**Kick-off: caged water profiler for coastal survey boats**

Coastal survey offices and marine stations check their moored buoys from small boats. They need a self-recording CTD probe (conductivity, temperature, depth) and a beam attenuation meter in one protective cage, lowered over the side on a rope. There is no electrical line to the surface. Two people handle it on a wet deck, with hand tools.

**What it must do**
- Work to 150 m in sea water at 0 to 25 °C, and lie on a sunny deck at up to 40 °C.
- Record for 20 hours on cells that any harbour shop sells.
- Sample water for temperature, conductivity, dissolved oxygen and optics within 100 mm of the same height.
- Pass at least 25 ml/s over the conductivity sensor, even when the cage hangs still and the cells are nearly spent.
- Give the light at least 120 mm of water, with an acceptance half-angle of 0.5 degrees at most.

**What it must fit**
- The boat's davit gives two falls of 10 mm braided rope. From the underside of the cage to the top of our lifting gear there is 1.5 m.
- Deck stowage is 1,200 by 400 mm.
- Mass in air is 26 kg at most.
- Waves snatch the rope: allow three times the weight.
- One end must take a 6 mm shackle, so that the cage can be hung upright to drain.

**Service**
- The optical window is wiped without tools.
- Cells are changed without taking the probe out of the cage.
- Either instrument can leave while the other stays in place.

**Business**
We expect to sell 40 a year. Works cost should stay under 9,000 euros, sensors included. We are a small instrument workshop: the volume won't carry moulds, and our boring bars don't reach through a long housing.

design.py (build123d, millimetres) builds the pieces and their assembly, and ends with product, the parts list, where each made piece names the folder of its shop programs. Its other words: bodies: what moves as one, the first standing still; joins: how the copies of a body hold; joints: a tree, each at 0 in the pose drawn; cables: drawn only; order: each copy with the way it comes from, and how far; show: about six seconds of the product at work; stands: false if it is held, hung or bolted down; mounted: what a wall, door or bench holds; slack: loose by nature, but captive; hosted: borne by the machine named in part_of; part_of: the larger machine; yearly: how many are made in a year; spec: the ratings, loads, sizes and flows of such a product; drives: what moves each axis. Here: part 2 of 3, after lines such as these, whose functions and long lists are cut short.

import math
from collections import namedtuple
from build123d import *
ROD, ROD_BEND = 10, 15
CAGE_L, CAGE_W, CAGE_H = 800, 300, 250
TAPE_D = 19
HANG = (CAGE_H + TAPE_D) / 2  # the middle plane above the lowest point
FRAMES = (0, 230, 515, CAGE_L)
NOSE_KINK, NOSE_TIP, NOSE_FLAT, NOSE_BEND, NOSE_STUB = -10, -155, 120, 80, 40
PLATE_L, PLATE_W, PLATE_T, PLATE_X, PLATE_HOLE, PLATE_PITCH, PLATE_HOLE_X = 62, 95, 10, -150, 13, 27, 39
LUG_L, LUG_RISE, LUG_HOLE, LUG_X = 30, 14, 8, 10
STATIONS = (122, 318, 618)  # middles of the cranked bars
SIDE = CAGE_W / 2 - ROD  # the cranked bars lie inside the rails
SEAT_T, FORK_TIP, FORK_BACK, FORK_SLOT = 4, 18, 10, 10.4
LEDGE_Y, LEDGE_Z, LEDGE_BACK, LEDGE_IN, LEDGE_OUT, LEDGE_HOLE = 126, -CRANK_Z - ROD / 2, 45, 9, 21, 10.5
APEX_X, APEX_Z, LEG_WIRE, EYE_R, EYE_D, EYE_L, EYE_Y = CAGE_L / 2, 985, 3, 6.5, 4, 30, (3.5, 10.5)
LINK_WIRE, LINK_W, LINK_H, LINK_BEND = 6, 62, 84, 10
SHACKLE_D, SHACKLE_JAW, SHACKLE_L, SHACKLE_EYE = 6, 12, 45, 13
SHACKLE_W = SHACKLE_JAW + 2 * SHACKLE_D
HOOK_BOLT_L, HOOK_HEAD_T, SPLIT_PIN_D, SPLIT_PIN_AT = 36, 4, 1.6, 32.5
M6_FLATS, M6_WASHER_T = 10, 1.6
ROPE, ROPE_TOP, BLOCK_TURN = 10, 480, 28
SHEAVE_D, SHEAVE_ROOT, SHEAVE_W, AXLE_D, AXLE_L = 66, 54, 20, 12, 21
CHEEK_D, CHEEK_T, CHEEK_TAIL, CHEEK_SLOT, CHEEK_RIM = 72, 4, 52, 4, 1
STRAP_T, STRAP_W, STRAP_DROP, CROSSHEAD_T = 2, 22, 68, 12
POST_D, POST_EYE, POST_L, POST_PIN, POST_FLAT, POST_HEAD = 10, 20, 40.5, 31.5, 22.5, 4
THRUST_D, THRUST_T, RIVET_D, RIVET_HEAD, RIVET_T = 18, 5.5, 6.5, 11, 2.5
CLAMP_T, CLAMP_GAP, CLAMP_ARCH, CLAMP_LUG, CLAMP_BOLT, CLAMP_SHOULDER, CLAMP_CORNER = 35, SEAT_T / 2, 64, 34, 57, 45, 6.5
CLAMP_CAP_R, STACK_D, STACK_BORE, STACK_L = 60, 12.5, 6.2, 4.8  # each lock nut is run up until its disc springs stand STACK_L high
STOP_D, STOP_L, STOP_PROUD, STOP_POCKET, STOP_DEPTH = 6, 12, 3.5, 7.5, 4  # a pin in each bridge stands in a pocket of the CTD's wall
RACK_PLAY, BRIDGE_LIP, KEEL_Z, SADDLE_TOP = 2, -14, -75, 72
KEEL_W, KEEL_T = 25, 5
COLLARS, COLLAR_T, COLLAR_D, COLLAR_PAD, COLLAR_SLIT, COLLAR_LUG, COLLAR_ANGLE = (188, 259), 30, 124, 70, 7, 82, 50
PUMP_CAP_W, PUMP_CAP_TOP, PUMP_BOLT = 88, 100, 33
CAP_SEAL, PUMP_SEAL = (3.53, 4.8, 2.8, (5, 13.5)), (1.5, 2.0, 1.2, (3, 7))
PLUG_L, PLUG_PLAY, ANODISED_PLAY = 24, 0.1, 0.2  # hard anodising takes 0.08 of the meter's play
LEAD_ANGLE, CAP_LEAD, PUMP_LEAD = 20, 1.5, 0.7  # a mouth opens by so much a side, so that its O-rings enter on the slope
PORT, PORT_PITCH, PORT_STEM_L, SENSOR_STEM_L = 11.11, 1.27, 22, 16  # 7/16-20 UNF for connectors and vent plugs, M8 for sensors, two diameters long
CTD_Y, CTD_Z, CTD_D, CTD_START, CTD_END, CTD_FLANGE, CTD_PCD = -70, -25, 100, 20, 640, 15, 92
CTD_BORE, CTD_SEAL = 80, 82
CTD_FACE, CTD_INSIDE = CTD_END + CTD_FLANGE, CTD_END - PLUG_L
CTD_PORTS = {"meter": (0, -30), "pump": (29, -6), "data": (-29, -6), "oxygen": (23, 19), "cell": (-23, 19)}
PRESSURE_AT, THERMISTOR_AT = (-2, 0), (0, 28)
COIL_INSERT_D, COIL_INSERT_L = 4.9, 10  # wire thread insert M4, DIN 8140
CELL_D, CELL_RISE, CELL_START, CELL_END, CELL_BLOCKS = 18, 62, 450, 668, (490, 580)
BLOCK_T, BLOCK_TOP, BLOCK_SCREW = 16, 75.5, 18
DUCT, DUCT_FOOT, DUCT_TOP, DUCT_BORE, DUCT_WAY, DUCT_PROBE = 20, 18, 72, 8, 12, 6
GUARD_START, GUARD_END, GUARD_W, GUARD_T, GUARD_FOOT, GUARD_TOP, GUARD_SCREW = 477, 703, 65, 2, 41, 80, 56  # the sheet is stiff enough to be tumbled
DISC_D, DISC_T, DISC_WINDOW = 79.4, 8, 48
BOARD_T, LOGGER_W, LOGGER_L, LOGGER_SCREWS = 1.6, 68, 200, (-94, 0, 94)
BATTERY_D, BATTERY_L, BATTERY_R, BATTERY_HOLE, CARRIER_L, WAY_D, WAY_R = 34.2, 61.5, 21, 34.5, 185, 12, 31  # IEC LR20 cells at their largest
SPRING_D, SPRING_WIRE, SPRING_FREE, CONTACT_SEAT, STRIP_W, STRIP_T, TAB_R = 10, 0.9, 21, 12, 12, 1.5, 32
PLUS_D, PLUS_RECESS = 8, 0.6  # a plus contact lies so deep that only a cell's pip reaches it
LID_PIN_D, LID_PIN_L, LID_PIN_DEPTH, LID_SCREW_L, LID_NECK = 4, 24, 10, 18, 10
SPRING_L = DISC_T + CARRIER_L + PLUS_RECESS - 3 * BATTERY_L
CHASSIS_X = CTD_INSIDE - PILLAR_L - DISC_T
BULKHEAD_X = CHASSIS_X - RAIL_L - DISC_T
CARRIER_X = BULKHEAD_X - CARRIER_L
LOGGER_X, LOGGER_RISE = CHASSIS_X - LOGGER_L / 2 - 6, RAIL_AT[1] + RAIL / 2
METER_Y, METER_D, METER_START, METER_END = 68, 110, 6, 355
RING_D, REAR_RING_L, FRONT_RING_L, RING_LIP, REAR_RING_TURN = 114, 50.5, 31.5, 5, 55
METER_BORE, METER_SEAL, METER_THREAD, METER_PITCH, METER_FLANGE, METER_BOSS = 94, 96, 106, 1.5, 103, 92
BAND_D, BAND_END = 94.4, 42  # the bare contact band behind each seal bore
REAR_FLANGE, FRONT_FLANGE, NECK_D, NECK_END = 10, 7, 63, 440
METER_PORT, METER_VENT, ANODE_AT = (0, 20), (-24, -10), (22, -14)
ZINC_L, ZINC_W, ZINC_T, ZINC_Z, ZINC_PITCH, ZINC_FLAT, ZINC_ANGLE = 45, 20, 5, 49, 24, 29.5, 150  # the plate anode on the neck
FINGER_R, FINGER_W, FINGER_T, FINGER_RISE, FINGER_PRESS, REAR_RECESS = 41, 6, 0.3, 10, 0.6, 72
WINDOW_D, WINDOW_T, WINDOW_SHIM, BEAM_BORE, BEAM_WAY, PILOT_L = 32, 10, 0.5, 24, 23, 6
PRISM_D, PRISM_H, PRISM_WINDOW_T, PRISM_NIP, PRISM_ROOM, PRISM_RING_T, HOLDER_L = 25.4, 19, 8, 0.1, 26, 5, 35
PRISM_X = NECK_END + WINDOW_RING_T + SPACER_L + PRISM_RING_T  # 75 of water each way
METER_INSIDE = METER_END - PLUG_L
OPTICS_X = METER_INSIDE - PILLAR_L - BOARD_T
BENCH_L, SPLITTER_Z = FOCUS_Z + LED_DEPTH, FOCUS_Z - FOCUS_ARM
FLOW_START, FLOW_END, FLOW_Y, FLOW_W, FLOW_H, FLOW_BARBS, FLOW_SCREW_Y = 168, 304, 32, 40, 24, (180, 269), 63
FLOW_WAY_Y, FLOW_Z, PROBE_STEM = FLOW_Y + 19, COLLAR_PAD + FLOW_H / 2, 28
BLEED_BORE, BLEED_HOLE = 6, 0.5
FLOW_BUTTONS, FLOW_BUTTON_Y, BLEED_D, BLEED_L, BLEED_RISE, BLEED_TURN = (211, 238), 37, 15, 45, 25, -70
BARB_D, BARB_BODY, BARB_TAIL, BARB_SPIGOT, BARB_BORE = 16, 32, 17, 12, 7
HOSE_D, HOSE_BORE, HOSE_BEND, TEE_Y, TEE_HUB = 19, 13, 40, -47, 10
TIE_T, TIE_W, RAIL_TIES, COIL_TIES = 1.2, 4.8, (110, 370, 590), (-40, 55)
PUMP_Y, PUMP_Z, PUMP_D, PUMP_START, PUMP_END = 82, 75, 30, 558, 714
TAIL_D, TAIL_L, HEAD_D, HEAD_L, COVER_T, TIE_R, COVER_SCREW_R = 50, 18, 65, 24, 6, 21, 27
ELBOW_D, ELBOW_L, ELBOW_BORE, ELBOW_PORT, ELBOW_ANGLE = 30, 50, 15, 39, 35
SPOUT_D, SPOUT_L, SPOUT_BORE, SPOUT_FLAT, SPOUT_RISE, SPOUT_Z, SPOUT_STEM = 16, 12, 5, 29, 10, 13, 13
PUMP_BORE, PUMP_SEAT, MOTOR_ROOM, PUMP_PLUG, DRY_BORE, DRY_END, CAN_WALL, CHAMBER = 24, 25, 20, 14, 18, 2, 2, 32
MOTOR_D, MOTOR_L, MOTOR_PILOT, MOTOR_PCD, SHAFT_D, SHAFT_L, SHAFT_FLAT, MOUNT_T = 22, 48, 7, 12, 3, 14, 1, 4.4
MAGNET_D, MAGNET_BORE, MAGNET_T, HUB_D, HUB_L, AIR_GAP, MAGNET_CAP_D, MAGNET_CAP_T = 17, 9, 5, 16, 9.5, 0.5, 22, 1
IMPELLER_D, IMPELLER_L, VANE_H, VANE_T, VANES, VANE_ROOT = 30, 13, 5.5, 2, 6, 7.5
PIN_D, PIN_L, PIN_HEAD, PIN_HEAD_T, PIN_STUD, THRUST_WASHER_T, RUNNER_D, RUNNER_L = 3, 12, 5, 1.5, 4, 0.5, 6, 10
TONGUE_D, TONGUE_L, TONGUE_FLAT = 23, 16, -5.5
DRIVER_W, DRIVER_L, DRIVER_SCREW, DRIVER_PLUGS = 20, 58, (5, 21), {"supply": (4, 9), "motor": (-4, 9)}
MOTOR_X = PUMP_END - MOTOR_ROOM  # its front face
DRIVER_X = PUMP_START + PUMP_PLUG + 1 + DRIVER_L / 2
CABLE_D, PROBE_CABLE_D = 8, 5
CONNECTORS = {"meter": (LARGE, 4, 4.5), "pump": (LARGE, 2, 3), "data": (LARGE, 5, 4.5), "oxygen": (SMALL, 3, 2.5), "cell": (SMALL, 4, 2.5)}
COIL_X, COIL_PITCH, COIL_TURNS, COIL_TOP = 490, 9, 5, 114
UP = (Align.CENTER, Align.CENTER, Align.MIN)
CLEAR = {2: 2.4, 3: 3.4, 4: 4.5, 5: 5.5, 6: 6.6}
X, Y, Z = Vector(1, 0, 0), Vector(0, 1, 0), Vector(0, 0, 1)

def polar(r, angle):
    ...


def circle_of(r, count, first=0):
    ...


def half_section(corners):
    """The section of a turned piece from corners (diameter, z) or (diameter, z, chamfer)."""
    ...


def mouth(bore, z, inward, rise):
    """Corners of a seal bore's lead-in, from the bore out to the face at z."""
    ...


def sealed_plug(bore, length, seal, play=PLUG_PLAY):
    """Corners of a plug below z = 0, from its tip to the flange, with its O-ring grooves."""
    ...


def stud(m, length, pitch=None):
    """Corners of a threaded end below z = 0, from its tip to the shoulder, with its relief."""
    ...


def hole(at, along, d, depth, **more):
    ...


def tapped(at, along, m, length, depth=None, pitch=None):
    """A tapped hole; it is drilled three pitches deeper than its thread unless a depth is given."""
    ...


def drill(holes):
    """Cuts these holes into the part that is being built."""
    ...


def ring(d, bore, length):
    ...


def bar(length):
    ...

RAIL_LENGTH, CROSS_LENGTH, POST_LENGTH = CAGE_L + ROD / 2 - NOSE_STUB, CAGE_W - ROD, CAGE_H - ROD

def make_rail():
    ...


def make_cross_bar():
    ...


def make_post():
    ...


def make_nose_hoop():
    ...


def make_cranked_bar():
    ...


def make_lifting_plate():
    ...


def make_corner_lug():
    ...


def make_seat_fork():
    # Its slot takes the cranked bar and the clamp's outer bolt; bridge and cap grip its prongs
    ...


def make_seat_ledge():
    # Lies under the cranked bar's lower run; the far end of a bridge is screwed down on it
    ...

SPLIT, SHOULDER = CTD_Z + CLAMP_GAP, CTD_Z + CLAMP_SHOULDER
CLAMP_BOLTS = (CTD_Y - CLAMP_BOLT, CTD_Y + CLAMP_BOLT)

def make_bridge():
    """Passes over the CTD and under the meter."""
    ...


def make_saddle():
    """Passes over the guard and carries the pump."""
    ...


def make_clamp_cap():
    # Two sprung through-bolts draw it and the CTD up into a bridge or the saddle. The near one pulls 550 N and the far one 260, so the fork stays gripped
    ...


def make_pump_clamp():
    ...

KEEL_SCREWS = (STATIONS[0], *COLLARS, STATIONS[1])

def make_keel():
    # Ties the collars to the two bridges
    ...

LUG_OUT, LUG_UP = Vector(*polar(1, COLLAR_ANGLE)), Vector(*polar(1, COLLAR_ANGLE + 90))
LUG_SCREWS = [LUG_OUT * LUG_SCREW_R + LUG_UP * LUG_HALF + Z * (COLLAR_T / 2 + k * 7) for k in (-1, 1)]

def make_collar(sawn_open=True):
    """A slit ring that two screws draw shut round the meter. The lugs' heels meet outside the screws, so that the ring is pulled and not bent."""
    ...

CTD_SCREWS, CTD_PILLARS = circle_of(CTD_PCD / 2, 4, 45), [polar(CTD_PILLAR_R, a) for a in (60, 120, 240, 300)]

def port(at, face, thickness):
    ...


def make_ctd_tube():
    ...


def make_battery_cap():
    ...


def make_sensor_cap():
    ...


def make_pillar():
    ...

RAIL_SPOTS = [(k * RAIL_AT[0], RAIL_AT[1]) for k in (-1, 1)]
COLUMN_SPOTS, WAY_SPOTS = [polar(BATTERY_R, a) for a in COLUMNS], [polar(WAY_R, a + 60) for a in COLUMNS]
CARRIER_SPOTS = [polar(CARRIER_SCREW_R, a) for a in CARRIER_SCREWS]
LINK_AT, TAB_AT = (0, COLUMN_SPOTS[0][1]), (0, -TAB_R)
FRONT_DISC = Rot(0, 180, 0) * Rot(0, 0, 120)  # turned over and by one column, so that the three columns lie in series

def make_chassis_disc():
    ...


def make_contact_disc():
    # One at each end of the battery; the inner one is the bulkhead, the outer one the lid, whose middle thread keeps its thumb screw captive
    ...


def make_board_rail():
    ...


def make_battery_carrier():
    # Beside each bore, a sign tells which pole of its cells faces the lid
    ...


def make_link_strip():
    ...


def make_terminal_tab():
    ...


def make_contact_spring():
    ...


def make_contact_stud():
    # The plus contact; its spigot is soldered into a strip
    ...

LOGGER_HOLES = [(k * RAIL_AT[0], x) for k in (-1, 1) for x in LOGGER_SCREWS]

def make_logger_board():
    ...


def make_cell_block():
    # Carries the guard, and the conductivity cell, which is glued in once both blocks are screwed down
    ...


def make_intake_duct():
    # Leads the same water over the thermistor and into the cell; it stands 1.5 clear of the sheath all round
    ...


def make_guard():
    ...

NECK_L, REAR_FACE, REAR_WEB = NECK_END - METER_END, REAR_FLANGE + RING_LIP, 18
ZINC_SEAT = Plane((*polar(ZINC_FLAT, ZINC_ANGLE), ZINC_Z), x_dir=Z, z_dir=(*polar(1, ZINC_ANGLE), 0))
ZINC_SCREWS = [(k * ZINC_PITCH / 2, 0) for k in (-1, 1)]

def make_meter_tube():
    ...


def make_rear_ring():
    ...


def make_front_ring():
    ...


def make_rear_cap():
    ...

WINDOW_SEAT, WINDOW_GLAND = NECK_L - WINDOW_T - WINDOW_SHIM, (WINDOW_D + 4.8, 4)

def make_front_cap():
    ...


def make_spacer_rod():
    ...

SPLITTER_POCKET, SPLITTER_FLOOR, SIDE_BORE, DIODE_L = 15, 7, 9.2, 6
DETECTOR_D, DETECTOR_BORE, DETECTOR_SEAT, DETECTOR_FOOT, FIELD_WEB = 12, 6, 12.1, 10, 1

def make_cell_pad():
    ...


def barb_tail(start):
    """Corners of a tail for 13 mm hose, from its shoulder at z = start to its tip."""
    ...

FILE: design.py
def make_hose_barb():
    """Its spigot, as long as it is thick, is bonded into PVC with epoxy."""
    with BuildPart() as part:
        revolve(half_section([(BARB_BORE, -BARB_SPIGOT), (BARB_SPIGOT, -BARB_SPIGOT, 0.5), (BARB_SPIGOT, 0), (BARB_D, 0, 0.3), (BARB_D, BARB_BODY, 0.5), *barb_tail(BARB_BODY),
                              (BARB_BORE, BARB_BODY + BARB_TAIL)]), Axis.Z)
    return part.part


PUMP_L, TIE_SPOTS, COVER_SCREWS = PUMP_END - PUMP_START, circle_of(TIE_R, 2), circle_of(COVER_SCREW_R, 4, 90 - 15)
TAIL_HOLES = [*[hole((*p, TAIL_L), -Z, CLEAR[4], TAIL_L + 2) for p in TIE_SPOTS], port((0, 0), TAIL_L, TAIL_L + PUMP_PLUG),
              *[tapped((k * DRIVER_SCREW[0], TONGUE_FLAT, PUMP_START + DRIVER_SCREW[1] - DRIVER_X), -Y, 2, 7, 8) for k in (-1, 1)]]
HEAD_HOLES = [*[tapped((*p, 0), Z, 4, 10) for p in TIE_SPOTS], *[tapped((*p, HEAD_L), -Z, 3, 8) for p in COVER_SCREWS],
              tapped((-SPOUT_FLAT, SPOUT_RISE, SPOUT_Z), X, 10, SPOUT_FLAT - 2, SPOUT_FLAT + 0.5)]
COVER_HOLES = [*[hole((*p, COVER_T), -Z, CLEAR[3], COVER_T + 2) for p in COVER_SCREWS], *[hole((*p, -COVER_T), Z, 4, COVER_T + 2) for p in circle_of(5.5, 5)],
               tapped((0, 0, -COVER_T), Z, 2, COVER_T + 1, COVER_T + 2)]
ELBOW_HOLES = [hole((0, -ELBOW_D / 2, ELBOW_PORT), Y, BARB_SPIGOT + 0.1, ELBOW_D / 2)]


def make_pump_tube():
    seat = PUMP_PLUG + 1
    with BuildPart() as part:
        revolve(half_section([*mouth(PUMP_SEAT, 0, 1, PUMP_LEAD), (PUMP_D, 0, 0.3), (PUMP_D, PUMP_L, 0.3), *reversed(mouth(PUMP_SEAT, PUMP_L, -1, PUMP_LEAD)), (PUMP_SEAT, PUMP_L - MOTOR_ROOM),
                              (PUMP_BORE, PUMP_L - MOTOR_ROOM), (PUMP_BORE, seat), (PUMP_SEAT, seat)]), Axis.Z)
    return part.part


def make_pump_tail():
    # Its tongue carries the driver board, so that both plugs are mated outside the tube
    with BuildPart() as part:
        revolve(half_section([(0, -PUMP_PLUG - TONGUE_L), (TONGUE_D, -PUMP_PLUG - TONGUE_L, 0.5), (TONGUE_D, -PUMP_PLUG), *sealed_plug(PUMP_SEAT, PUMP_PLUG, PUMP_SEAL),
                              (TAIL_D, 0, 1), (TAIL_D, TAIL_L, 0.5), (0, TAIL_L)]), Axis.Z)
        with Locations((0, TONGUE_FLAT, -PUMP_PLUG)):
            Box(PUMP_D, PUMP_D, TONGUE_L, align=(Align.CENTER, Align.MIN, Align.MAX), mode=Mode.SUBTRACT)
        drill(TAIL_HOLES)
    return part.part


def make_pump_head():
    """Its closed wall parts the dry magnet from the impeller's chamber."""
    with BuildPart() as part:
        revolve(half_section([(0, DRY_END), (DRY_BORE, DRY_END), (DRY_BORE, -PUMP_PLUG, 0.5), *sealed_plug(PUMP_SEAT, PUMP_PLUG, PUMP_SEAL), (HEAD_D, 0, 1.5),
                              (HEAD_D, HEAD_L, 0.5), *reversed(mouth(CHAMBER, HEAD_L, -1, PUMP_LEAD)), (CHAMBER, DRY_END + CAN_WALL), (0, DRY_END + CAN_WALL)]), Axis.Z)
        with Locations((-SPOUT_FLAT, 0, 0)):
            Box(10, HEAD_D, HEAD_L, align=(Align.MAX, Align.CENTER, Align.MIN), mode=Mode.SUBTRACT)
        drill(HEAD_HOLES)
    return part.part


COVER_SEAL, ELBOW_SPIGOT = (*PUMP_SEAL[:3], (2,)), 20


def make_pump_cover():
    with BuildPart() as part:
        revolve(half_section([(0, -COVER_T), *sealed_plug(CHAMBER, COVER_T, COVER_SEAL), (HEAD_D, 0, 0.5), (HEAD_D, COVER_T, 1.5), (ELBOW_SPIGOT, COVER_T, 0.5),
                              (ELBOW_SPIGOT, 0), (0, 0)]), Axis.Z)
        drill(COVER_HOLES)
    return part.part


def make_inlet_elbow():
    spigot = ELBOW_SPIGOT - 0.1  # solvent-cemented into the cover
    with BuildPart() as part:
        revolve(half_section([(ELBOW_BORE, 0.5 - COVER_T), (spigot, 0.5 - COVER_T, 0.5), (spigot, 0), (23, 0), (23, 6), (ELBOW_D, 28), (ELBOW_D, ELBOW_L, 3), (0, ELBOW_L),
                              (0, ELBOW_L - 4), (ELBOW_BORE, ELBOW_L - 4)]), Axis.Z)
        drill(ELBOW_HOLES)
    return part.part


def make_spout():
    """Its stem takes the whole wall up to the impeller's chamber; it carries no hose."""
    with BuildPart() as part:
        revolve(half_section([(SPOUT_BORE, -SPOUT_STEM), *stud(10, SPOUT_STEM), (SPOUT_D, 0, 0.5), (SPOUT_D, SPOUT_L, 2), (SPOUT_BORE, SPOUT_L)]), Axis.Z)
    return part.part


MOTOR_SCREWS, MOUNT_BORE = circle_of(MOTOR_PCD / 2, 3, 90), MOTOR_PILOT + 0.02
MOUNT_HOLES = [hole((*p, 0), Z, CLEAR[2], MOUNT_T + 2) for p in MOTOR_SCREWS]


def make_motor_mount():
    # Centres the motor by its pilot; the head presses it against the tube's shoulder through an O-ring
    with BuildPart() as part:
        revolve(half_section([(MOUNT_BORE, 0, 0.3), (PUMP_SEAT - 0.05, 0, 0.15), (PUMP_SEAT - 0.05, MOUNT_T, 0.3), (MOUNT_BORE, MOUNT_T)]), Axis.Z)
        drill(MOUNT_HOLES)
    return part.part


HUB_SCREW, HUB_BORE, HUB_DEPTH, HUB_SPIGOT = 3.5, SHAFT_D + 0.02, 8, MAGNET_BORE - 0.05
HUB_HOLES = [tapped((0, HUB_D / 2, HUB_SCREW), -Y, 3, HUB_D / 2, HUB_D / 2 + 0.6)]


def make_coupling_hub():
    with BuildPart() as part:
        revolve(half_section([(HUB_BORE, 0), (HUB_D, 0, 0.5), (HUB_D, HUB_L, 0.3), (HUB_SPIGOT, HUB_L), (HUB_SPIGOT, HUB_L + MAGNET_T, 0.3),
                              (0, HUB_L + MAGNET_T), (0, HUB_DEPTH + 1), (SHAFT_D - 0.2, HUB_DEPTH + 1), (SHAFT_D - 0.2, HUB_DEPTH), (HUB_BORE, HUB_DEPTH)]), Axis.Z)
        drill(HUB_HOLES)
    return part.part


IMPELLER_BACK, MAGNET_FLOOR, RUNNER_SEAT = IMPELLER_L - VANE_H, MAGNET_CAP_T + MAGNET_T, RUNNER_D + 0.1


def make_magnet_cap():
    # Cemented into the impeller at its rim and at its sleeve, it shuts the magnet in; the sleeve holds the carbon bush
    flange, sleeve = MAGNET_CAP_D - 0.1, MAGNET_BORE - 0.1
    with BuildPart() as part:
        revolve(half_section([(RUNNER_SEAT, 0), (flange, 0), (flange, MAGNET_CAP_T), (sleeve, MAGNET_CAP_T), (sleeve, IMPELLER_BACK, 0.3), (RUNNER_SEAT, IMPELLER_BACK)]), Axis.Z)
    return part.part


def make_impeller():
    # 1 m of head, 35 ml/s through the cells at 3000 rpm
    back, seat = IMPELLER_BACK, MAGNET_D + 0.1
    with BuildPart() as part:
        revolve(half_section([(MAGNET_CAP_D, 0, 0.3), (IMPELLER_D, 0, 0.3), (IMPELLER_D, back), (MAGNET_BORE, back), (MAGNET_BORE, MAGNET_FLOOR), (seat, MAGNET_FLOOR),
                              (seat, MAGNET_CAP_T), (MAGNET_CAP_D, MAGNET_CAP_T)]), Axis.Z)
        with BuildSketch(Plane.XY.offset(back)):
            with PolarLocations(VANE_ROOT, VANES):
                Rectangle(IMPELLER_D, VANE_T, align=(Align.MIN, Align.CENTER))
            Circle(IMPELLER_D / 2, mode=Mode.INTERSECT)
        extrude(amount=VANE_H)
    return part.part


DRIVER_HOLES = [(k * DRIVER_SCREW[0], DRIVER_SCREW[1]) for k in (-1, 1)]


def make_driver_board():
    with BuildPart() as part:
        with BuildSketch():
            Rectangle(DRIVER_W, DRIVER_L)
            with Locations(DRIVER_HOLES):
                Circle(1.1, mode=Mode.SUBTRACT)
        extrude(amount=BOARD_T)
    return part.part


# ---------------------------------------------------------------- bought parts
def screw(m, length, kind="cap"):
    """ISO 4762 cap, ISO 7380 button, ISO 10642 countersunk or ISO 4026 set screw."""
    cap, key = {2: (3.8, 1.5), 3: (5.5, 2.5), 4: (7, 3), 5: (8.5, 4), 6: (10, 5)}[m]
    head = {"cap": [(m, 0), (cap, 0), (cap, m, m / 12), (0, m)], "button": [(m, 0), (1.9 * m, 0), (1.9 * m, 0.1 * m), (1.5 * m, 0.36 * m), (0.8 * m, 0.55 * m), (0, 0.55 * m)],
            "sunk": [(m, -0.62 * m), (2.24 * m, 0), (0, 0)], "set": [(m, 0), (0, 0)]}[kind]
    with BuildPart() as part:
        revolve(half_section([(0, -length), (m, -length, m / 10), *head]), Axis.Z)
        with BuildSketch(Plane.XY.offset(head[-1][1])):
            RegularPolygon((key if kind == "cap" else 0.55 * m) / 2, 6, major_radius=False)
        extrude(amount=-0.45 * m, mode=Mode.SUBTRACT)
    return part.part


def lock_nut(m, flats, height, over_all):
    with BuildPart() as part:
        with BuildSketch():
            RegularPolygon(flats / 2, 6, major_radius=False)
        extrude(amount=height)
        Cylinder(flats / 2 - 0.3, over_all, align=UP)
        Hole(m / 2)
    return part.part


def o_ring(bore, cord):
    with BuildPart() as part:
        Torus((bore + cord) / 2, cord / 2)
    return part.part


def turned_unit(corners, flats=0, hex_from=0, hex_to=0):
    """A round bought unit, with its spanner hexagon if it has one."""
    with BuildPart() as part:
        revolve(half_section(corners), Axis.Z)
        if flats:
            with BuildSketch(Plane.XY.offset(hex_from)):
                RegularPolygon(flats / 2, 6, major_radius=False)
                Circle(min(c[0] for c in corners if c[0]) / 2, mode=Mode.SUBTRACT)
            extrude(amount=hex_to - hex_from)
    return part.part


def contacts(kind):
    """Places and diameters of a connector's guide pin and poles."""
    shell, poles, r = CONNECTORS[kind]
    return [(p, shell.body / (10 if k else 8)) for k, p in enumerate(circle_of(r, poles + 1, 90))]


def bulkhead_connector(kind):
    s = CONNECTORS[kind][0]
    with BuildPart() as part:
        add(turned_unit([(0, -s.stem), (s.thread, -s.stem, 0.6), (s.thread, 0), (s.body, 0), (s.body, s.height, 0.8), (0, s.height)], s.flats, 0, s.hexagon))
        drill([hole((*p, s.height), -Z, d + 0.1, 7) for p, d in contacts(kind)])
    return part.part


def cable_plug(kind, with_boot=True):
    s = CONNECTORS[kind][0]
    sleeve = [(0, s.height), (s.body, s.height), (s.body, s.hexagon + 3), (s.sleeve, s.hexagon + 3, 0.8), (s.sleeve, s.sleeve_end, 1.5)]
    boot = [(s.body - 0.5, s.sleeve_end), (s.body - 0.5, s.sleeve_end + s.body - 2), (s.cable + 2, s.boot_end), (0, s.boot_end)]
    with BuildPart() as part:
        revolve(half_section(sleeve + (boot if with_boot else [(0, s.sleeve_end)])), Axis.Z)
        for p, d in contacts(kind):
            with Locations((*p, s.height - 6)):
                Cylinder(d / 2, 6, align=UP)
    return part.part


def corner_prism():
    """Three faces at right angles to each other meet at the apex."""
    with BuildPart() as part:
        Cylinder(PRISM_D / 2, PRISM_H + 1, align=UP)
        for p in circle_of(math.sqrt(2), 3, 90):
            split(bisect_by=Plane((0, 0, PRISM_H), z_dir=(*p, 1)), keep=Keep.BOTTOM)
    return part.part


def plate_anode():
    with BuildPart() as part:
        with BuildSketch():
            RectangleRounded(ZINC_L, ZINC_W, 3)
        extrude(amount=ZINC_T)
        chamfer(part.edges().group_by(Axis.Z)[-1], 1)
        drill([hole((*p, ZINC_T), -Z, CLEAR[4], ZINC_T, countersink=9) for p in ZINC_SCREWS])
    return part.part


def bonding_finger():
    """Its foot lies round the origin; it is drawn free, with its crest toward +x."""
    crest = BAND_D / 2 - FINGER_R + FINGER_PRESS
    with BuildPart() as part:
        with BuildSketch(Plane.XZ):
            with BuildLine():
                FilletPolyline((-3.5, 0), (4, 0), (crest, FINGER_RISE), (crest - 2.5, FINGER_RISE + 4), radius=1)
                offset(amount=FINGER_T, side=Side.LEFT)
            make_face()
        extrude(amount=FINGER_W / 2, both=True)
        drill([hole((0, 0, 0), Z, CLEAR[3], FINGER_T)])
    return part.part


def motor_case():
    """Its front face lies on z = 0."""
    with BuildPart() as part:
        revolve(half_section([(0, -MOTOR_L), (MOTOR_D, -MOTOR_L, 0.5), (MOTOR_D, 0, 0.3), (MOTOR_PILOT, 0), (MOTOR_PILOT, 1), (SHAFT_D + 0.06, 1), (SHAFT_D + 0.06, 4 - MOTOR_L), (0, 4 - MOTOR_L)]), Axis.Z)
        drill([hole((*p, 0), -Z, 2, 5) for p in MOTOR_SCREWS])
    return part.part


def motor_shaft():
    with BuildPart() as part:
        revolve(half_section([(0, 4 - MOTOR_L), (SHAFT_D, 4 - MOTOR_L), (SHAFT_D, SHAFT_L, 0.3), (0, SHAFT_L)]), Axis.Z)
        with Locations((0, SHAFT_FLAT, SHAFT_L / 2)):
            Box(SHAFT_D, SHAFT_D, SHAFT_L, align=(Align.CENTER, Align.MIN, Align.MIN), mode=Mode.SUBTRACT)
    return part.part


def shoulder_screw():
    """The underside of its head lies on z = 0, the shoulder toward -z."""
    with BuildPart() as part:
        revolve(half_section([(0, -PIN_L - PIN_STUD), (2, -PIN_L - PIN_STUD, 0.2), (2, -PIN_L), (PIN_D, -PIN_L), (PIN_D, 0), (PIN_HEAD, 0), (PIN_HEAD, PIN_HEAD_T, 0.2), (0, PIN_HEAD_T)]), Axis.Z)
        with BuildSketch(Plane.XY.offset(PIN_HEAD_T)):
            RegularPolygon(1, 6, major_radius=False)
        extrude(amount=-1.1, mode=Mode.SUBTRACT)
    return part.part


STRAP_IN, SHANK_L, EYE_T = AXLE_L / 2 + CHEEK_T, THRUST_T + CROSSHEAD_T + 0.5, SHACKLE_JAW - 0.5


def block_sheave():
    with BuildPart() as part:
        revolve(half_section([(AXLE_D, -SHEAVE_W / 2, 0.5), (SHEAVE_D, -SHEAVE_W / 2, 1), (SHEAVE_D, SHEAVE_W / 2, 1), (AXLE_D, SHEAVE_W / 2, 0.5)]), Axis.Z)
        Torus(SHEAVE_D / 2, (SHEAVE_D - SHEAVE_ROOT) / 2, mode=Mode.SUBTRACT)
    return part.part


def riveted_pin(d, length):
    """A pin of this diameter and length, whose thinner ends are riveted over the two straps."""
    out = STRAP_IN + STRAP_T
    half = [(d, length / 2), (RIVET_D, length / 2), (RIVET_D, out), (RIVET_HEAD, out), (RIVET_HEAD - 4, out + RIVET_T), (0, out + RIVET_T)]
    return turned_unit([*[(c[0], -c[1]) for c in reversed(half)], *half])


def block_cheek():
    """The strap lies in a shallow channel of its outer face."""
    with BuildPart() as part:
        with BuildSketch() as outline:
            Circle(CHEEK_D / 2)
            shoulder = polar(CHEEK_D / 2, -30)
            Polygon((-shoulder[0], shoulder[1]), (-STRAP_W / 2, -CHEEK_TAIL), (STRAP_W / 2, -CHEEK_TAIL), shoulder, align=None)
            fillet(outline.vertices().group_by(Axis.Y)[0], 4)
            Circle(RIVET_D / 2, mode=Mode.SUBTRACT)
            with GridLocations(STRAP_W + 21, 18, 2, 2):
                SlotOverall(15, CHEEK_SLOT + 2, mode=Mode.SUBTRACT)
        extrude(amount=CHEEK_T + CHEEK_RIM)
        with Locations((0, 0, CHEEK_T)):
            Box(STRAP_W + 0.1, 2 * CHEEK_D, CHEEK_RIM, align=UP, mode=Mode.SUBTRACT)
    return part.part


def block_strap():
    with BuildPart() as part:
        with BuildSketch():
            with Locations((0, -STRAP_DROP / 2)):
                SlotCenterToCenter(STRAP_DROP, STRAP_W, rotation=90)
            with Locations((0, 0), (0, -STRAP_DROP)):
                Circle(RIVET_D / 2, mode=Mode.SUBTRACT)
        extrude(amount=STRAP_T)
    return part.part


def block_crosshead():
    # Carries the swivel between the two straps
    with BuildPart() as part:
        Box(STRAP_W, 2 * STRAP_IN, CROSSHEAD_T)
        add(riveted_pin(RIVET_HEAD, 2 * STRAP_IN), rotation=(90, 0, 0))
        Hole(POST_D / 2 + 0.1)
    return part.part


def swivel_post():
    """An eye on a shank, whose head rides on the thrust race."""
    with BuildPart() as part:
        revolve(half_section([(0, -POST_HEAD), (THRUST_D, -POST_HEAD, 1.5), (THRUST_D, 0), (POST_D, 0), (POST_D, SHANK_L), (POST_EYE, SHANK_L, 0.5), (POST_EYE, POST_L, 1.5), (0, POST_L)]), Axis.Z)
        with Locations([(k * (EYE_T + POST_EYE) / 2, 0, POST_FLAT) for k in (-1, 1)]):
            Box(POST_EYE, POST_EYE, POST_L, align=UP, mode=Mode.SUBTRACT)
        drill([hole((-EYE_T / 2, 0, POST_PIN), X, SHACKLE_D + 0.2, EYE_T)])
    return part.part


def shackle_bow(far_hole=SHACKLE_D):
    """Long D shackle; its pin lies along x, its crown toward +z. The far ear is tapped for a screw pin, or clear for a bolt."""
    leg, crown = (SHACKLE_JAW + SHACKLE_D) / 2, SHACKLE_L - SHACKLE_JAW / 2
    with BuildPart() as part:
        with BuildLine(Plane.XZ) as path:
            Line((leg, 4), (leg, crown))
            ThreePointArc((leg, crown), (0, crown + leg), (-leg, crown))
            Line((-leg, crown), (-leg, 4))
        with BuildSketch(Plane.XY.offset(4)), Locations((leg, 0)):
            Circle(SHACKLE_D / 2 - 0.1)
        sweep(path=path.wire())
        with Locations((-leg, 0, 0), (leg, 0, 0)):
            Cylinder(SHACKLE_EYE / 2, SHACKLE_D, rotation=(0, 90, 0))
        drill([hole((-2 * leg, 0, 0), X, far_hole, 2 * leg), hole((0, 0, 0), X, SHACKLE_D + 0.2, 2 * leg)])
    return part.part


def shackle_pin():
    with BuildPart() as part:
        revolve(half_section([(0, -SHACKLE_W), (SHACKLE_D, -SHACKLE_W, 0.5), (SHACKLE_D, 0), (10, 0), (10, 2), (0, 2)]), Axis.Z)
        with BuildSketch(Plane.XZ), Locations((0, 6)):
            Circle(5)
            Circle(1.5, mode=Mode.SUBTRACT)
        extrude(amount=1.75, both=True)
    return part.part


def shackle_bolt():
    """The bolt-type shackle's own bolt: plain through both ears, threaded only beyond them, and drilled for the split pin."""
    with BuildPart() as part:
        revolve(half_section([(0, -HOOK_BOLT_L), (SHACKLE_D, -HOOK_BOLT_L, 0.6), (SHACKLE_D, 0), (0, 0)]), Axis.Z)
        with BuildSketch():
            RegularPolygon(M6_FLATS / 2, 6, major_radius=False)
        extrude(amount=HOOK_HEAD_T)
        drill([hole((-SHACKLE_D, 0, -SPLIT_PIN_AT), X, SPLIT_PIN_D, 2 * SHACKLE_D)])
    return part.part


def split_pin():
    """Its shank lies along x through the bolt; it is drawn with its legs spread."""
    wire, out = SPLIT_PIN_D - 0.1, SHACKLE_D / 2 + 0.6
    with BuildPart() as part:
        Cylinder(wire / 2, 2 * out, rotation=(0, 90, 0))
        with Locations((-out - 0.8, 0, 0)):
            Torus(1.1, wire / 3)
        with Locations([Plane((out - 0.4, 0, 0), z_dir=(*polar(1, turn), 0)) for turn in (-65, 65)]):
            Cylinder(wire / 3, 4, align=UP)
    return part.part


def delta_link():
    """Its lower bar lies along y through the origin."""
    with BuildPart() as part:
        with BuildLine(Plane.YZ) as path:
            FilletPolyline((-LINK_W / 2, 0), (LINK_W / 2, 0), (0, LINK_H), radius=LINK_BEND, close=True)
        with BuildSketch(Plane.XZ):
            Circle(LINK_WIRE / 2)
        sweep(path=path.wire())
    return part.part


def bridle_leg(length):
    """Wire rope along z between the centres of two thimble eyes, each closed by a swaged sleeve."""
    lean = math.degrees(math.asin((EYE_R - EYE_D / 2 - 0.1) / EYE_L))
    side, throat = polar(EYE_R, lean), (EYE_D / 2 + 0.1, EYE_L)
    with BuildPart() as eye:
        with BuildLine(Plane.XZ) as path:
            Line(throat, side)
            ThreePointArc(side, (0, -EYE_R), (-side[0], side[1]))
            Line((-side[0], side[1]), (-throat[0], throat[1]))
        with BuildSketch(Plane(path.wire() @ 0, z_dir=path.wire() % 0)):
            Circle(EYE_D / 2)
        sweep(path=path.wire())
        with BuildSketch(Plane.XY.offset(EYE_L - 3)):
            SlotOverall(11, 6)
        extrude(amount=22)
    with BuildPart() as part:
        with Locations(Pos(), Pos(0, 0, length) * Rot(0, 180, 0)):
            add(eye.part)
        with Locations((0, 0, EYE_L)):
            Cylinder(LEG_WIRE / 2, length - 2 * EYE_L, align=UP)
    return part.part

def cable_tie(bundle):
    """A band drawn tight round these (x, y, diameter), which are listed counterclockwise."""
    pairs = list(zip(bundle, bundle[1:] + bundle[:1]))
    normals = [math.degrees(math.atan2(b[1] - a[1], b[0] - a[0]) - math.acos((a[2] - b[2]) / 2 / math.dist(a[:2], b[:2]))) for a, b in pairs]
    with BuildPart() as part:
        with BuildSketch():
            for grow, mode in ((TIE_T, Mode.ADD), (0, Mode.SUBTRACT)):
                with BuildLine():
                    for k, (a, b) in enumerate(pairs):
                        CenterArc(a[:2], a[2] / 2 + grow, normals[k - 1], (normals[k] - normals[k - 1]) % 360)
                        Line(*(Vector(c[:2]) + Vector(polar(c[2] / 2 + grow, normals[k])) for c in (a, b)))
                make_face(mode=mode)
        extrude(amount=TIE_W / 2, both=True)
    return part.part


def sachet():
    with BuildPart() as part:
        Box(22, 34, 12, align=UP)
        fillet(part.edges().group_by(Axis.Z)[-1], 4)
    return part.part


def hose_tee():
    """Inlet toward +y, outlet toward -x, and a third branch that rises to a pinhole, which lets air in to drain the hoses on deck."""
    level, rise = polar(1, BLEED_RISE)
    branch = Vector(*polar(level, BLEED_TURN), rise)
    tail = half_section([(0, 0), (HOSE_BORE, 0), *barb_tail(TEE_HUB - 1)[1:], (0, TEE_HUB - 1 + BARB_TAIL)])
    with BuildPart() as leg:
        revolve(tail, Axis.Z)
    with BuildPart() as part:
        Cylinder(TEE_HUB, 2 * TEE_HUB)
        with Locations(Plane((0, 0, 0), z_dir=Y), Plane((0, 0, 0), z_dir=-X)):
            add(leg.part)
        with Locations(Plane((0, 0, 0), z_dir=branch)):
            Cylinder(BLEED_D / 2, BLEED_L, align=UP)
        drill([*[hole(-3 * way, way, 8, 40) for way in (Y, -X)], hole((0, 0, 0), branch, BLEED_BORE, BLEED_L - 4, point=True), hole((0, 0, 0), branch, BLEED_HOLE, BLEED_L)])
    return part.part


# ---------------------------------------------------------------- places
def aim(at, way, across=None):
    """A place at this point whose z points this way."""
    return Location(Plane(tuple(at), x_dir=across, z_dir=way))


def spot(place, x=0, y=0, z=0):
    return (place * Pos(x, y, z)).position


def way_of(place, way):
    return spot(place, *way) - place.position


CAGE, OVER = Pos(0, 0, HANG), Rot(0, 180, 0)
ACROSS = CAGE * aim((0, 0, 0), X, Y)
CTD, METER, PUMP = ACROSS * Pos(CTD_Y, CTD_Z), ACROSS * Pos(METER_Y, 0), ACROSS * Pos(PUMP_Y, PUMP_Z)
CORNERS = [(j * CAGE_W / 2, k * CAGE_H / 2) for k in (1, -1) for j in (-1, 1)]
LUGS = [Vector(x, j * CAGE_W / 2, (CAGE_H + ROD) / 2 + LUG_RISE) for x in (LUG_X, CAGE_L - LUG_X) for j in (-1, 1)]
APEX = Vector(APEX_X, 0, APEX_Z)
EYE_SLIP, PIN_SLIP = EYE_R - (EYE_D + LINK_WIRE) / 2 - 0.1, (LUG_HOLE - SHACKLE_D) / 2


def bridle(lug, eye_y):
    """The places of one corner shackle and its leg, and the leg's length."""
    top = APEX + Y * math.copysign(eye_y, lug.Y)
    lean = Vector(top.X - lug.X, 0, top.Z - lug.Z).normalized()
    shackle = aim(lug + lean * PIN_SLIP, lean, Y * math.copysign(1, lug.Y))
    crown = spot(shackle, z=SHACKLE_L + SHACKLE_D / 2)
    way = (top - crown).normalized()
    return CAGE * shackle, CAGE * aim(crown + way * EYE_SLIP, way, Y.cross(way)), (top - crown).length - 2 * EYE_SLIP


BRIDLE = [bridle(lug, EYE_Y[k // 2]) for k, lug in enumerate(LUGS)]
LINK_CROWN = LINK_H - LINK_BEND / math.sin(math.atan(LINK_W / 2 / LINK_H)) + LINK_BEND
HOOK = CAGE * aim(APEX + Z * (LINK_CROWN - LINK_WIRE / 2 + SHACKLE_L), -Z, X)
HOOK_CROWN = spot(HOOK, z=SHACKLE_L - SHACKLE_JAW / 2)
SWIVEL = Pos(HOOK.position + Z * (POST_PIN + 0.1))
BLOCK = SWIVEL * Pos(0, 0, STRAP_DROP - THRUST_T - CROSSHEAD_T / 2) * Rot(0, 0, BLOCK_TURN)
AXLE = BLOCK * aim((0, 0, 0), -Y, X)
FALL = (SHEAVE_ROOT + ROPE) / 2
NOSE_SHACKLE = CAGE * aim((PLATE_X - PLATE_HOLE_X - (PLATE_HOLE - SHACKLE_D) / 2, 0, 0), -X, Z)
SHACKLES, EAR = [*[b[0] for b in BRIDLE], NOSE_SHACKLE], SHACKLE_W / 2

LEDGES = [CAGE * Pos(x, LEDGE_Y, LEDGE_Z - SEAT_T) for x in STATIONS]
CLAMP_HEADS = [CAGE * Pos(x, y, z) for x, z in zip(STATIONS, (SHOULDER, SHOULDER, SADDLE_TOP)) for y in CLAMP_BOLTS]
CLAMP_HEADS += [CAGE * Pos(STATIONS[2], PUMP_Y + k * PUMP_BOLT, PUMP_CAP_TOP) for k in (-1, 1)]
CLAMP_FEET = [CAGE * Pos(x, y, CTD_Z - CLAMP_GAP - CLAMP_LUG) * OVER for x in STATIONS for y in CLAMP_BOLTS]
COLLAR_PLACES = [METER * Pos(0, 0, x - COLLAR_T / 2) for x in COLLARS]

BATTERY_CAP, SENSOR_CAP = CTD * Pos(0, 0, CTD_START) * OVER, CTD * Pos(0, 0, CTD_END)
CONTACT_DISCS = [CTD * Pos(0, 0, BULKHEAD_X), CTD * Pos(0, 0, CARRIER_X) * FRONT_DISC]
PLUS_CONTACTS, MINUS_CONTACTS = ([CONTACT_DISCS[disc] * Pos(*COLUMN_SPOTS[k], DISC_T) for disc, k in ends] for ends in (((0, 1), (0, 2), (1, 0)), ((0, 0), (1, 1), (1, 2))))
LOGGER = CTD * aim((0, LOGGER_RISE, LOGGER_X), Y, -X)
REAR_CAP, FRONT_CAP = METER * Pos(0, 0, METER_START) * OVER, METER * Pos(0, 0, METER_END)
ZINC, FINGERS = FRONT_CAP * Location(ZINC_SEAT), [cap * aim((0, -FINGER_R, -PLUG_L), -Z, -Y) for cap in (REAR_CAP, FRONT_CAP)]
BENCH, HOLDER = METER * Pos(0, 0, METER_INSIDE) * OVER, METER * Pos(0, 0, PRISM_X + PRISM_NIP)
OPTICS = METER * Pos(0, 0, OPTICS_X + BOARD_T) * OVER
DETECTOR = BENCH * aim((DETECTOR_FOOT, 0, SPLITTER_Z), X)
PUMP_TAIL, PUMP_HEAD, PUMP_COVER = PUMP * Pos(0, 0, PUMP_START) * OVER, PUMP * Pos(0, 0, PUMP_END), PUMP * Pos(0, 0, PUMP_END + HEAD_L)
MOTOR, DRIVER = PUMP * Pos(0, 0, MOTOR_X), PUMP * aim((0, TONGUE_FLAT, DRIVER_X), Y, X)
ELBOW = PUMP_COVER * Pos(0, 0, COVER_T) * Rot(0, 0, ELBOW_ANGLE)
SOCKETS = {kind: [SENSOR_CAP * Pos(*p, CTD_FLANGE)] for kind, p in CTD_PORTS.items()}
SOCKETS["meter"].append(REAR_CAP * Pos(*METER_PORT, REAR_FACE))
SOCKETS["pump"].append(PUMP_TAIL * Pos(0, 0, TAIL_L))
BARBS = [*[CAGE * aim((x, FLOW_Y, FLOW_Z), -Y) for x in FLOW_BARBS], ELBOW * aim((0, -ELBOW_D / 2, ELBOW_PORT), -Y)]
PROBE = CAGE * aim((FLOW_END, FLOW_WAY_Y, FLOW_Z), X)


def in_grooves(cap, seal):
    return [cap * Pos(0, 0, -z - seal[1] / 2) for z in seal[3]]


def in_cage(place, z):
    return tuple(spot(place, z=z) - CAGE.position)


CELL_Z, RETURN_Y, RETURN_Z = CTD_Z + CELL_RISE, SIDE - 16, -108
METER_CABLE_Y = RETURN_Y - (HOSE_D + CABLE_D) / 2
HOSES = {
    "cell": [(CELL_START - 0.5, CTD_Y, CELL_Z), (400, CTD_Y, CELL_Z), (335, -58, 54), (FLOW_BARBS[1], -56, FLOW_Z), in_cage(BARBS[1], BARB_BODY + 0.5)],
    "tee": [in_cage(BARBS[0], BARB_BODY + 0.5), (FLOW_BARBS[0], TEE_Y + TEE_HUB + 0.5, FLOW_Z)],
    "return": [(FLOW_BARBS[0] - TEE_HUB - 0.5, TEE_Y, FLOW_Z), (138, TEE_Y, FLOW_Z), (60, -28, 32), (-30, -30, 22), (-80, 35, -12), (-45, 100, -85), (30, RETURN_Y, RETURN_Z),
               (640, RETURN_Y, RETURN_Z), (783, RETURN_Y + 4, -80), in_cage(BARBS[2], BARB_BODY + 36), in_cage(BARBS[2], BARB_BODY + 0.5)],
}
HOSE_CLIPS = [CAGE * aim(Vector(end) + (Vector(inner) - Vector(end)).normalized() * 2, Vector(inner) - Vector(end)) for path in HOSES.values() for end, inner in (path[:2], path[:-3:-1])]
TAG = CAGE * aim((420, PUMP_Y - 2, PUMP_Z - 9), (-1, -0.15, -0.45))

if __name__ == "__main__":
    rail, cross_bar, post, hoop, cranked_bar, lug = make_rail(), make_cross_bar(), make_post(), make_nose_hoop(), make_cranked_bar(), make_corner_lug()
    bridge, clamp_cap, fork, ledge, collar, cheek = make_bridge(), make_clamp_cap(), make_seat_fork(), make_seat_ledge(), make_collar(), block_cheek()
    chassis_pillar, board_rail, contact_disc, cell_block, spacer_rod = make_pillar(), make_board_rail(), make_contact_disc(), make_cell_block(), make_spacer_rod()
    link_strip, terminal_tab, spring, cell_pad, barb = make_link_strip(), make_terminal_tab(), make_contact_spring(), make_cell_pad(), make_hose_barb()
    bow, pin, fore_leg, aft_leg = shackle_bow(), shackle_pin(), bridle_leg(BRIDLE[0][2]), bridle_leg(BRIDLE[2][2])
    m2x6, m3x6, m3x12, m4x16, m4x25, m4x35, m4x50, m5x16 = screw(2, 6), screw(3, 6), screw(3, 12), screw(4, 16), screw(4, 25), screw(4, 35), screw(4, 50), screw(5, 16)
    m6x45, m6x100, m6x150, button, sunk_m3, sunk_m4 = screw(6, 45), screw(6, 100), screw(6, 150), screw(3, 8, "button"), screw(3, 35, "sunk"), screw(4, 16, "sunk")
    washer, tie_nut, tie_rod = ring(12, 6.4, M6_WASHER_T), lock_nut(4, 7, 3.2, 5), turned_unit([(0, -190), (4, -190, 0.4), (4, 0, 0.4), (0, 0)])
    stack, m6_nut = ring(STACK_D, STACK_BORE, STACK_L), lock_nut(6, M6_FLATS, 5.2, 7)
    stop_pin, lid_pin = (turned_unit([(0, 0), (d, 0, d / 10), (d, length, d / 10), (0, length)]) for d, length in ((STOP_D, STOP_L), (LID_PIN_D, LID_PIN_L)))
    ctd_seal, meter_seal = (o_ring(bore - 2 * CAP_SEAL[2], CAP_SEAL[0]) for bore in (CTD_SEAL, METER_SEAL))  # stretched nearly 2% on to their grooves
    pump_seal = o_ring(22.5, PUMP_SEAL[0])
    battery = turned_unit([(0, 0), (BATTERY_D, 0, 0.8), (BATTERY_D, BATTERY_L - 1.5, 0.8), (9.5, BATTERY_L - 1.5), (9.5, BATTERY_L), (0, BATTERY_L)])
    sockets, plugs = {kind: bulkhead_connector(kind) for kind in CONNECTORS}, {kind: cable_plug(kind, kind != "data") for kind in CONNECTORS}
    vent = turned_unit([(0, -PORT_STEM_L), (PORT, -PORT_STEM_L, 0.6), (PORT, 0), (16, 0), (16, 5), (0, 5)], 17, 0, 5)
    contact_stud, finger, window_seal, insert = make_contact_stud(), bonding_finger(), o_ring(WINDOW_D - 0.5, 3), ring(COIL_INSERT_D, 4, COIL_INSERT_L)
    lid_screw = turned_unit([(0, -LID_SCREW_L), (4, -LID_SCREW_L, 0.4), (4, -LID_NECK), (3, -LID_NECK), (3, 0), (8, 0), (8, 6), (20, 6, 0.5), (20, 18, 0.8), (0, 18)])
    magnet, hose_clip, tape, rope_end = ring(MAGNET_D, MAGNET_BORE, MAGNET_T), ring(HOSE_D + 2, HOSE_D - 0.2, 5), ring(TAPE_D, ROD + 0.04, 26), bar(60)
    desiccant, strap, m3x8, photodiode = sachet(), block_strap(), screw(3, 8), turned_unit([(0, 0), (SIDE_BORE - 0.1, 0), (SIDE_BORE - 0.1, DIODE_L), (0, DIODE_L)])
    rail_tie = cable_tie([(CAGE_W / 2, -CAGE_H / 2, ROD), (RETURN_Y, RETURN_Z, HOSE_D), (METER_CABLE_Y, RETURN_Z, CABLE_D)])
    coil_tie = cable_tie([(COIL_X + 4.5, COIL_TOP, CABLE_D + 2), (COIL_X + 4.5 + (COIL_TURNS - 1) * COIL_PITCH, COIL_TOP, CABLE_D + 2), (FRAMES[2], CAGE_H / 2, ROD)])

    assembly = Compound(children=[
        *[BLOCK * Pos(k * FALL, 0, ROPE_TOP) * rope_end for k in (-1, 1)],  # Rope end
        *[AXLE * Pos(0, 0, z) * strap for z in (-STRAP_IN - STRAP_T, STRAP_IN)],  # Block strap
        BLOCK * Pos(0, 0, -STRAP_DROP) * block_crosshead(),  # Crosshead-1
        *[AXLE * Rot(0, turn, 0) * Pos(0, 0, AXLE_L / 2) * cheek for turn in (180, 0)],  # Cheek
        AXLE * riveted_pin(AXLE_D - 0.1, AXLE_L),  # Sheave axle-1
        AXLE * block_sheave(),  # Sheave-1
        SWIVEL * Pos(0, 0, -THRUST_T) * ring(THRUST_D, POST_D + 0.1, THRUST_T),  # Thrust ball race-1
        SWIVEL * OVER * swivel_post(),  # Swivel post-1
        *[place * bow for place in SHACKLES],  # Shackle
        *[place * aim((EAR, 0, 0), X) * pin for place in SHACKLES],  # Shackle pin
        HOOK * shackle_bow(SHACKLE_D + 0.2),  # Hook shackle-1
        HOOK * aim((EAR, 0, 0), X, Z) * shackle_bolt(),  # Hook bolt-1
        HOOK * aim((-EAR, 0, 0), -X) * m6_nut,  # Lock nut M6-1
        HOOK * aim((EAR - SPLIT_PIN_AT, 0, 0), X, Z) * split_pin(),  # Split pin-1
        CAGE * Pos(APEX) * delta_link(),  # Master link-1
        *[b[1] * fore_leg for b in BRIDLE[:2]],  # Fore leg
        *[b[1] * aft_leg for b in BRIDLE[2:]],  # Aft leg

        *[CAGE * aim((NOSE_STUB, y, z), X) * rail for y, z in CORNERS],  # Rail
        *[CAGE * Rot(turn, 0, 0) * Pos(0, 0, CAGE_H / 2) * hoop for turn in (0, 180)],  # Nose hoop
        *[CAGE * aim((x, -CROSS_LENGTH / 2, k * CAGE_H / 2), Y) * cross_bar for k in (1, -1) for x in FRAMES],  # Cross bar
        *[CAGE * Pos(x, j * CAGE_W / 2, -POST_LENGTH / 2) * post for x in (0, CAGE_L) for j in (-1, 1)],  # Post
        *[CAGE * Pos(x, j * SIDE, 0) * cranked_bar for x in STATIONS for j in (-1, 1)],  # Cranked bar
        CAGE * Pos(PLATE_X, 0, -PLATE_T / 2) * make_lifting_plate(),  # Lifting plate-1
        *[CAGE * aim(at + Y * PLATE_T / 2, -Y, X) * lug for at in LUGS],  # Corner lug
        *[CAGE * Pos(x, -SIDE, SPLIT - SEAT_T) * fork for x in STATIONS],  # Seat fork
        *[place * ledge for place in LEDGES],  # Seat ledge
        *[CAGE * place * tape for place in (Pos(CAGE_L, CAGE_W / 2, 5), aim((CAGE_L, -58, -CAGE_H / 2), Y), aim((CAGE_L, -100, -CAGE_H / 2), Y))],  # Yellow tape
        CAGE * Pos(CAGE_L, -CAGE_W / 2, -95) * ring(18, ROD + 0.04, 190),  # Black tape-1

        *[ACROSS * Pos(0, 0, x - CLAMP_T / 2) * bridge for x in STATIONS[:2]],  # Bridge
        ACROSS * Pos(0, 0, STATIONS[2] - CLAMP_T / 2) * make_saddle(),  # Saddle-1
        *[CTD * Pos(0, 0, x - CLAMP_T / 2) * clamp_cap for x in STATIONS],  # Clamp cap
        PUMP * Pos(0, 0, STATIONS[2] - CLAMP_T / 2) * make_pump_clamp(),  # Pump clamp-1
        *[place * OVER * ring(17, 6.4, 3) for place in LEDGES],  # Ledge washer
        *[place * OVER * Pos(0, 0, 3) * screw(6, 20) for place in LEDGES],  # Ledge screw
        *[place * washer for place in CLAMP_HEADS + CLAMP_FEET],  # Washer M6
        *[place * Pos(0, 0, M6_WASHER_T) * m6x100 for place in CLAMP_HEADS[:4]],  # Screw M6x100
        *[place * Pos(0, 0, M6_WASHER_T) * m6x150 for place in CLAMP_HEADS[4:6]],  # Screw M6x150
        *[place * Pos(0, 0, M6_WASHER_T) * m6x45 for place in CLAMP_HEADS[6:]],  # Screw M6x45
        *[place * Pos(0, 0, M6_WASHER_T) * stack for place in CLAMP_FEET[::2]],  # Near spring stack
        *[place * Pos(0, 0, M6_WASHER_T) * stack for place in CLAMP_FEET[1::2]],  # Far spring stack
        *[place * Pos(0, 0, M6_WASHER_T + STACK_L) * m6_nut for place in CLAMP_FEET],  # Clamp nut
        *[CTD * aim((0, CTD_D / 2 - STOP_PROUD, x), Y) * stop_pin for x in STATIONS[:2]],  # Stop pin
        CAGE * Pos(STATIONS[0], METER_Y, KEEL_Z - KEEL_T) * make_keel(),  # Keel-1
        *[CAGE * aim((x, METER_Y, KEEL_Z - KEEL_T), -Z) * m5x16 for x in KEEL_SCREWS],  # Keel screw
        *[place * collar for place in COLLAR_PLACES],  # Collar
        *[place * aim(at, LUG_UP) * ring(9, 4.3, 0.8) for place in COLLAR_PLACES for at in LUG_SCREWS],  # Collar washer
        *[place * aim(at + LUG_UP * 0.8, LUG_UP) * screw(4, 30) for place in COLLAR_PLACES for at in LUG_SCREWS],  # Collar screw

        CTD * Pos(0, 0, CTD_START) * make_ctd_tube(),  # CTD tube-1
        *[CTD * Pos(*p, CTD_START) * insert for p in CTD_SCREWS],  # Thread insert
        BATTERY_CAP * make_battery_cap(),  # Battery cap-1
        SENSOR_CAP * make_sensor_cap(),  # Sensor cap-1
        *[place * ctd_seal for cap in (BATTERY_CAP, SENSOR_CAP) for place in in_grooves(cap, CAP_SEAL)],  # CTD O-ring
        *[cap * Pos(*p, CTD_FLANGE) * m4x25 for cap in (BATTERY_CAP, SENSOR_CAP) for p in CTD_SCREWS],  # Cap screw
        *[place * vent for place in (BATTERY_CAP * Pos(0, 0, CTD_FLANGE), REAR_CAP * Pos(*METER_VENT, REAR_FACE))],  # Vent plug
        *[place * sockets["meter"] for place in SOCKETS["meter"]],  # Bulkhead connector
        *[place * plugs["meter"] for place in SOCKETS["meter"]],  # Cable plug
        *[place * sockets["pump"] for place in SOCKETS["pump"]],  # Pump connector
        *[place * plugs["pump"] for place in SOCKETS["pump"]],  # Pump plug
        SOCKETS["data"][0] * sockets["data"],  # Data connector-1
        SOCKETS["data"][0] * plugs["data"],  # Switch plug-1
        SOCKETS["oxygen"][0] * sockets["oxygen"],  # Oxygen connector-1
        SOCKETS["oxygen"][0] * plugs["oxygen"],  # Oxygen plug-1
        SOCKETS["cell"][0] * sockets["cell"],  # Conductivity connector-1
        SOCKETS["cell"][0] * plugs["cell"],  # Conductivity plug-1
        SENSOR_CAP * Pos(*PRESSURE_AT, CTD_FLANGE) * turned_unit([(1.5, -SENSOR_STEM_L), (8, -SENSOR_STEM_L, 0.6), (8, 0), (9, 0), (9, 14), (3, 14), (3, 45), (1.5, 45)], 12, 0, 5),  # Pressure port-1
        SENSOR_CAP * Pos(*PRESSURE_AT, -PLUG_L) * OVER * turned_unit([(0, -SENSOR_STEM_L), (8, -SENSOR_STEM_L, 0.6), (8, 0), (15, 0), (15, 30, 1), (0, 30)], 16, 0, 6),  # Pressure transducer-1
        SENSOR_CAP * Pos(*THERMISTOR_AT, CTD_FLANGE) * turned_unit([(0, -SENSOR_STEM_L), (8, -SENSOR_STEM_L, 0.6), (8, 0), (8, 10), (3, 10), (3, 26, 0.8), (0, 26)], 12, 0, 6),  # Thermistor-1
        *[CTD * Pos(0, 0, x - BLOCK_T / 2) * cell_block for x in CELL_BLOCKS],  # Cell block
        *[CTD * aim((k * BLOCK_SCREW, BLOCK_TOP, x), Y) * sunk_m3 for x in CELL_BLOCKS for k in (-1, 1)],  # Block screw
        CTD * Pos(0, CELL_RISE, CELL_START) * OVER * turned_unit([(7, CELL_START - CELL_END - 8), (10, CELL_START - CELL_END - 8, 0.5), (10, CELL_START - CELL_END), (CELL_D + 0.4, CELL_START - CELL_END, 0.5), (CELL_D + 0.4, 0, 0.5), *barb_tail(0), (7, BARB_TAIL)]),  # Conductivity cell-1
        CTD * Pos(0, DUCT_FOOT, CELL_END) * make_intake_duct(),  # Intake duct-1
        CTD * Pos(0, GUARD_TOP, GUARD_START) * make_guard(),  # Guard-1
        *[CTD * aim((k * GUARD_W / 2, GUARD_SCREW, x), k * X) * button for x in CELL_BLOCKS for k in (-1, 1)],  # Guard screw
        *[CTD * Pos(*p, CTD_INSIDE) * OVER * chassis_pillar for p in CTD_PILLARS],  # Pillar
        CTD * Pos(0, 0, CHASSIS_X) * make_chassis_disc(),  # Chassis disc-1
        *[CTD * Pos(*p, BULKHEAD_X + DISC_T) * board_rail for p in RAIL_SPOTS],  # Board rail
        *[CTD * Pos(*p, CHASSIS_X) * OVER * sunk_m4 for p in CTD_PILLARS],  # Sunk screw
        *[CTD * Pos(*p, BULKHEAD_X) * OVER * sunk_m4 for p in RAIL_SPOTS],  # Sunk screw
        *[CTD * Pos(*p, CHASSIS_X + DISC_T) * m4x16 for p in RAIL_SPOTS],  # Screw M4x16
        LOGGER * make_logger_board(),  # Logger board-1
        *[LOGGER * Pos(*p, BOARD_T) * m3x6 for p in LOGGER_HOLES],  # Screw M3x6
        *[place * contact_disc for place in CONTACT_DISCS],  # Contact disc
        CTD * Pos(0, 0, CARRIER_X) * make_battery_carrier(),  # Battery carrier-1
        *[CONTACT_DISCS[0] * Pos(*p, DISC_T) * m4x16 for p in CARRIER_SPOTS],  # Screw M4x16
        CONTACT_DISCS[1] * Pos(0, 0, DISC_T) * lid_screw,  # Lid screw-1
        *[CONTACT_DISCS[1] * Pos(*p, -LID_PIN_DEPTH) * lid_pin for p in CARRIER_SPOTS],  # Lid pin
        *[place * Pos(*LINK_AT, DISC_T) * link_strip for place in CONTACT_DISCS],  # Link strip
        *[place * Pos(*TAB_AT, DISC_T) * Rot(0, 0, 90) * terminal_tab for place in CONTACT_DISCS],  # Terminal tab
        *[place * Pos(*p, DISC_T + STRIP_T) * m3x8 for place in CONTACT_DISCS for p in (LINK_AT, TAB_AT)],  # Contact screw
        *[place * Pos(0, 0, -SPRING_L) * spring for place in MINUS_CONTACTS],  # Contact spring
        *[place * contact_stud for place in PLUS_CONTACTS],  # Contact stud
        *[CTD * Pos(*p, CARRIER_X + CARRIER_L / 2) * Rot(0, turn, 0) * Pos(0, 0, CARRIER_L / 2 + PLUS_RECESS - k * BATTERY_L) * battery for p, turn in zip(COLUMN_SPOTS, (180, 0, 0)) for k in (3, 2, 1)],  # D cell

        METER * Pos(0, 0, METER_START) * make_meter_tube(),  # Meter tube-1
        REAR_CAP * make_rear_cap(),  # Rear cap-1
        FRONT_CAP * make_front_cap(),  # Front cap-1
        REAR_CAP * Pos(0, 0, REAR_FACE) * OVER * Rot(0, 0, REAR_RING_TURN) * make_rear_ring(),  # Rear ring-1
        FRONT_CAP * Pos(0, 0, FRONT_FLANGE + RING_LIP) * OVER * make_front_ring(),  # Front ring-1
        *[place * meter_seal for cap in (REAR_CAP, FRONT_CAP) for place in in_grooves(cap, CAP_SEAL)],  # Meter O-ring
        REAR_CAP * Pos(*ANODE_AT, REAR_FACE) * turned_unit([(0, -8), (5, -8, 0.4), (5, 0), (18, 0), (18, 10, 2), (0, 10)]),  # Anode-1
        ZINC * plate_anode(),  # Neck anode-1
        *[ZINC * Pos(*p, ZINC_T) * screw(4, 12, "sunk") for p in ZINC_SCREWS],  # Anode screw
        *[place * finger for place in FINGERS],  # Bonding finger
        *[place * Pos(0, 0, FINGER_T) * m3x6 for place in FINGERS],  # Finger screw
        FRONT_CAP * Pos(0, 0, WINDOW_SEAT) * ring(WINDOW_D, BEAM_BORE, WINDOW_SHIM),  # Window shim-1
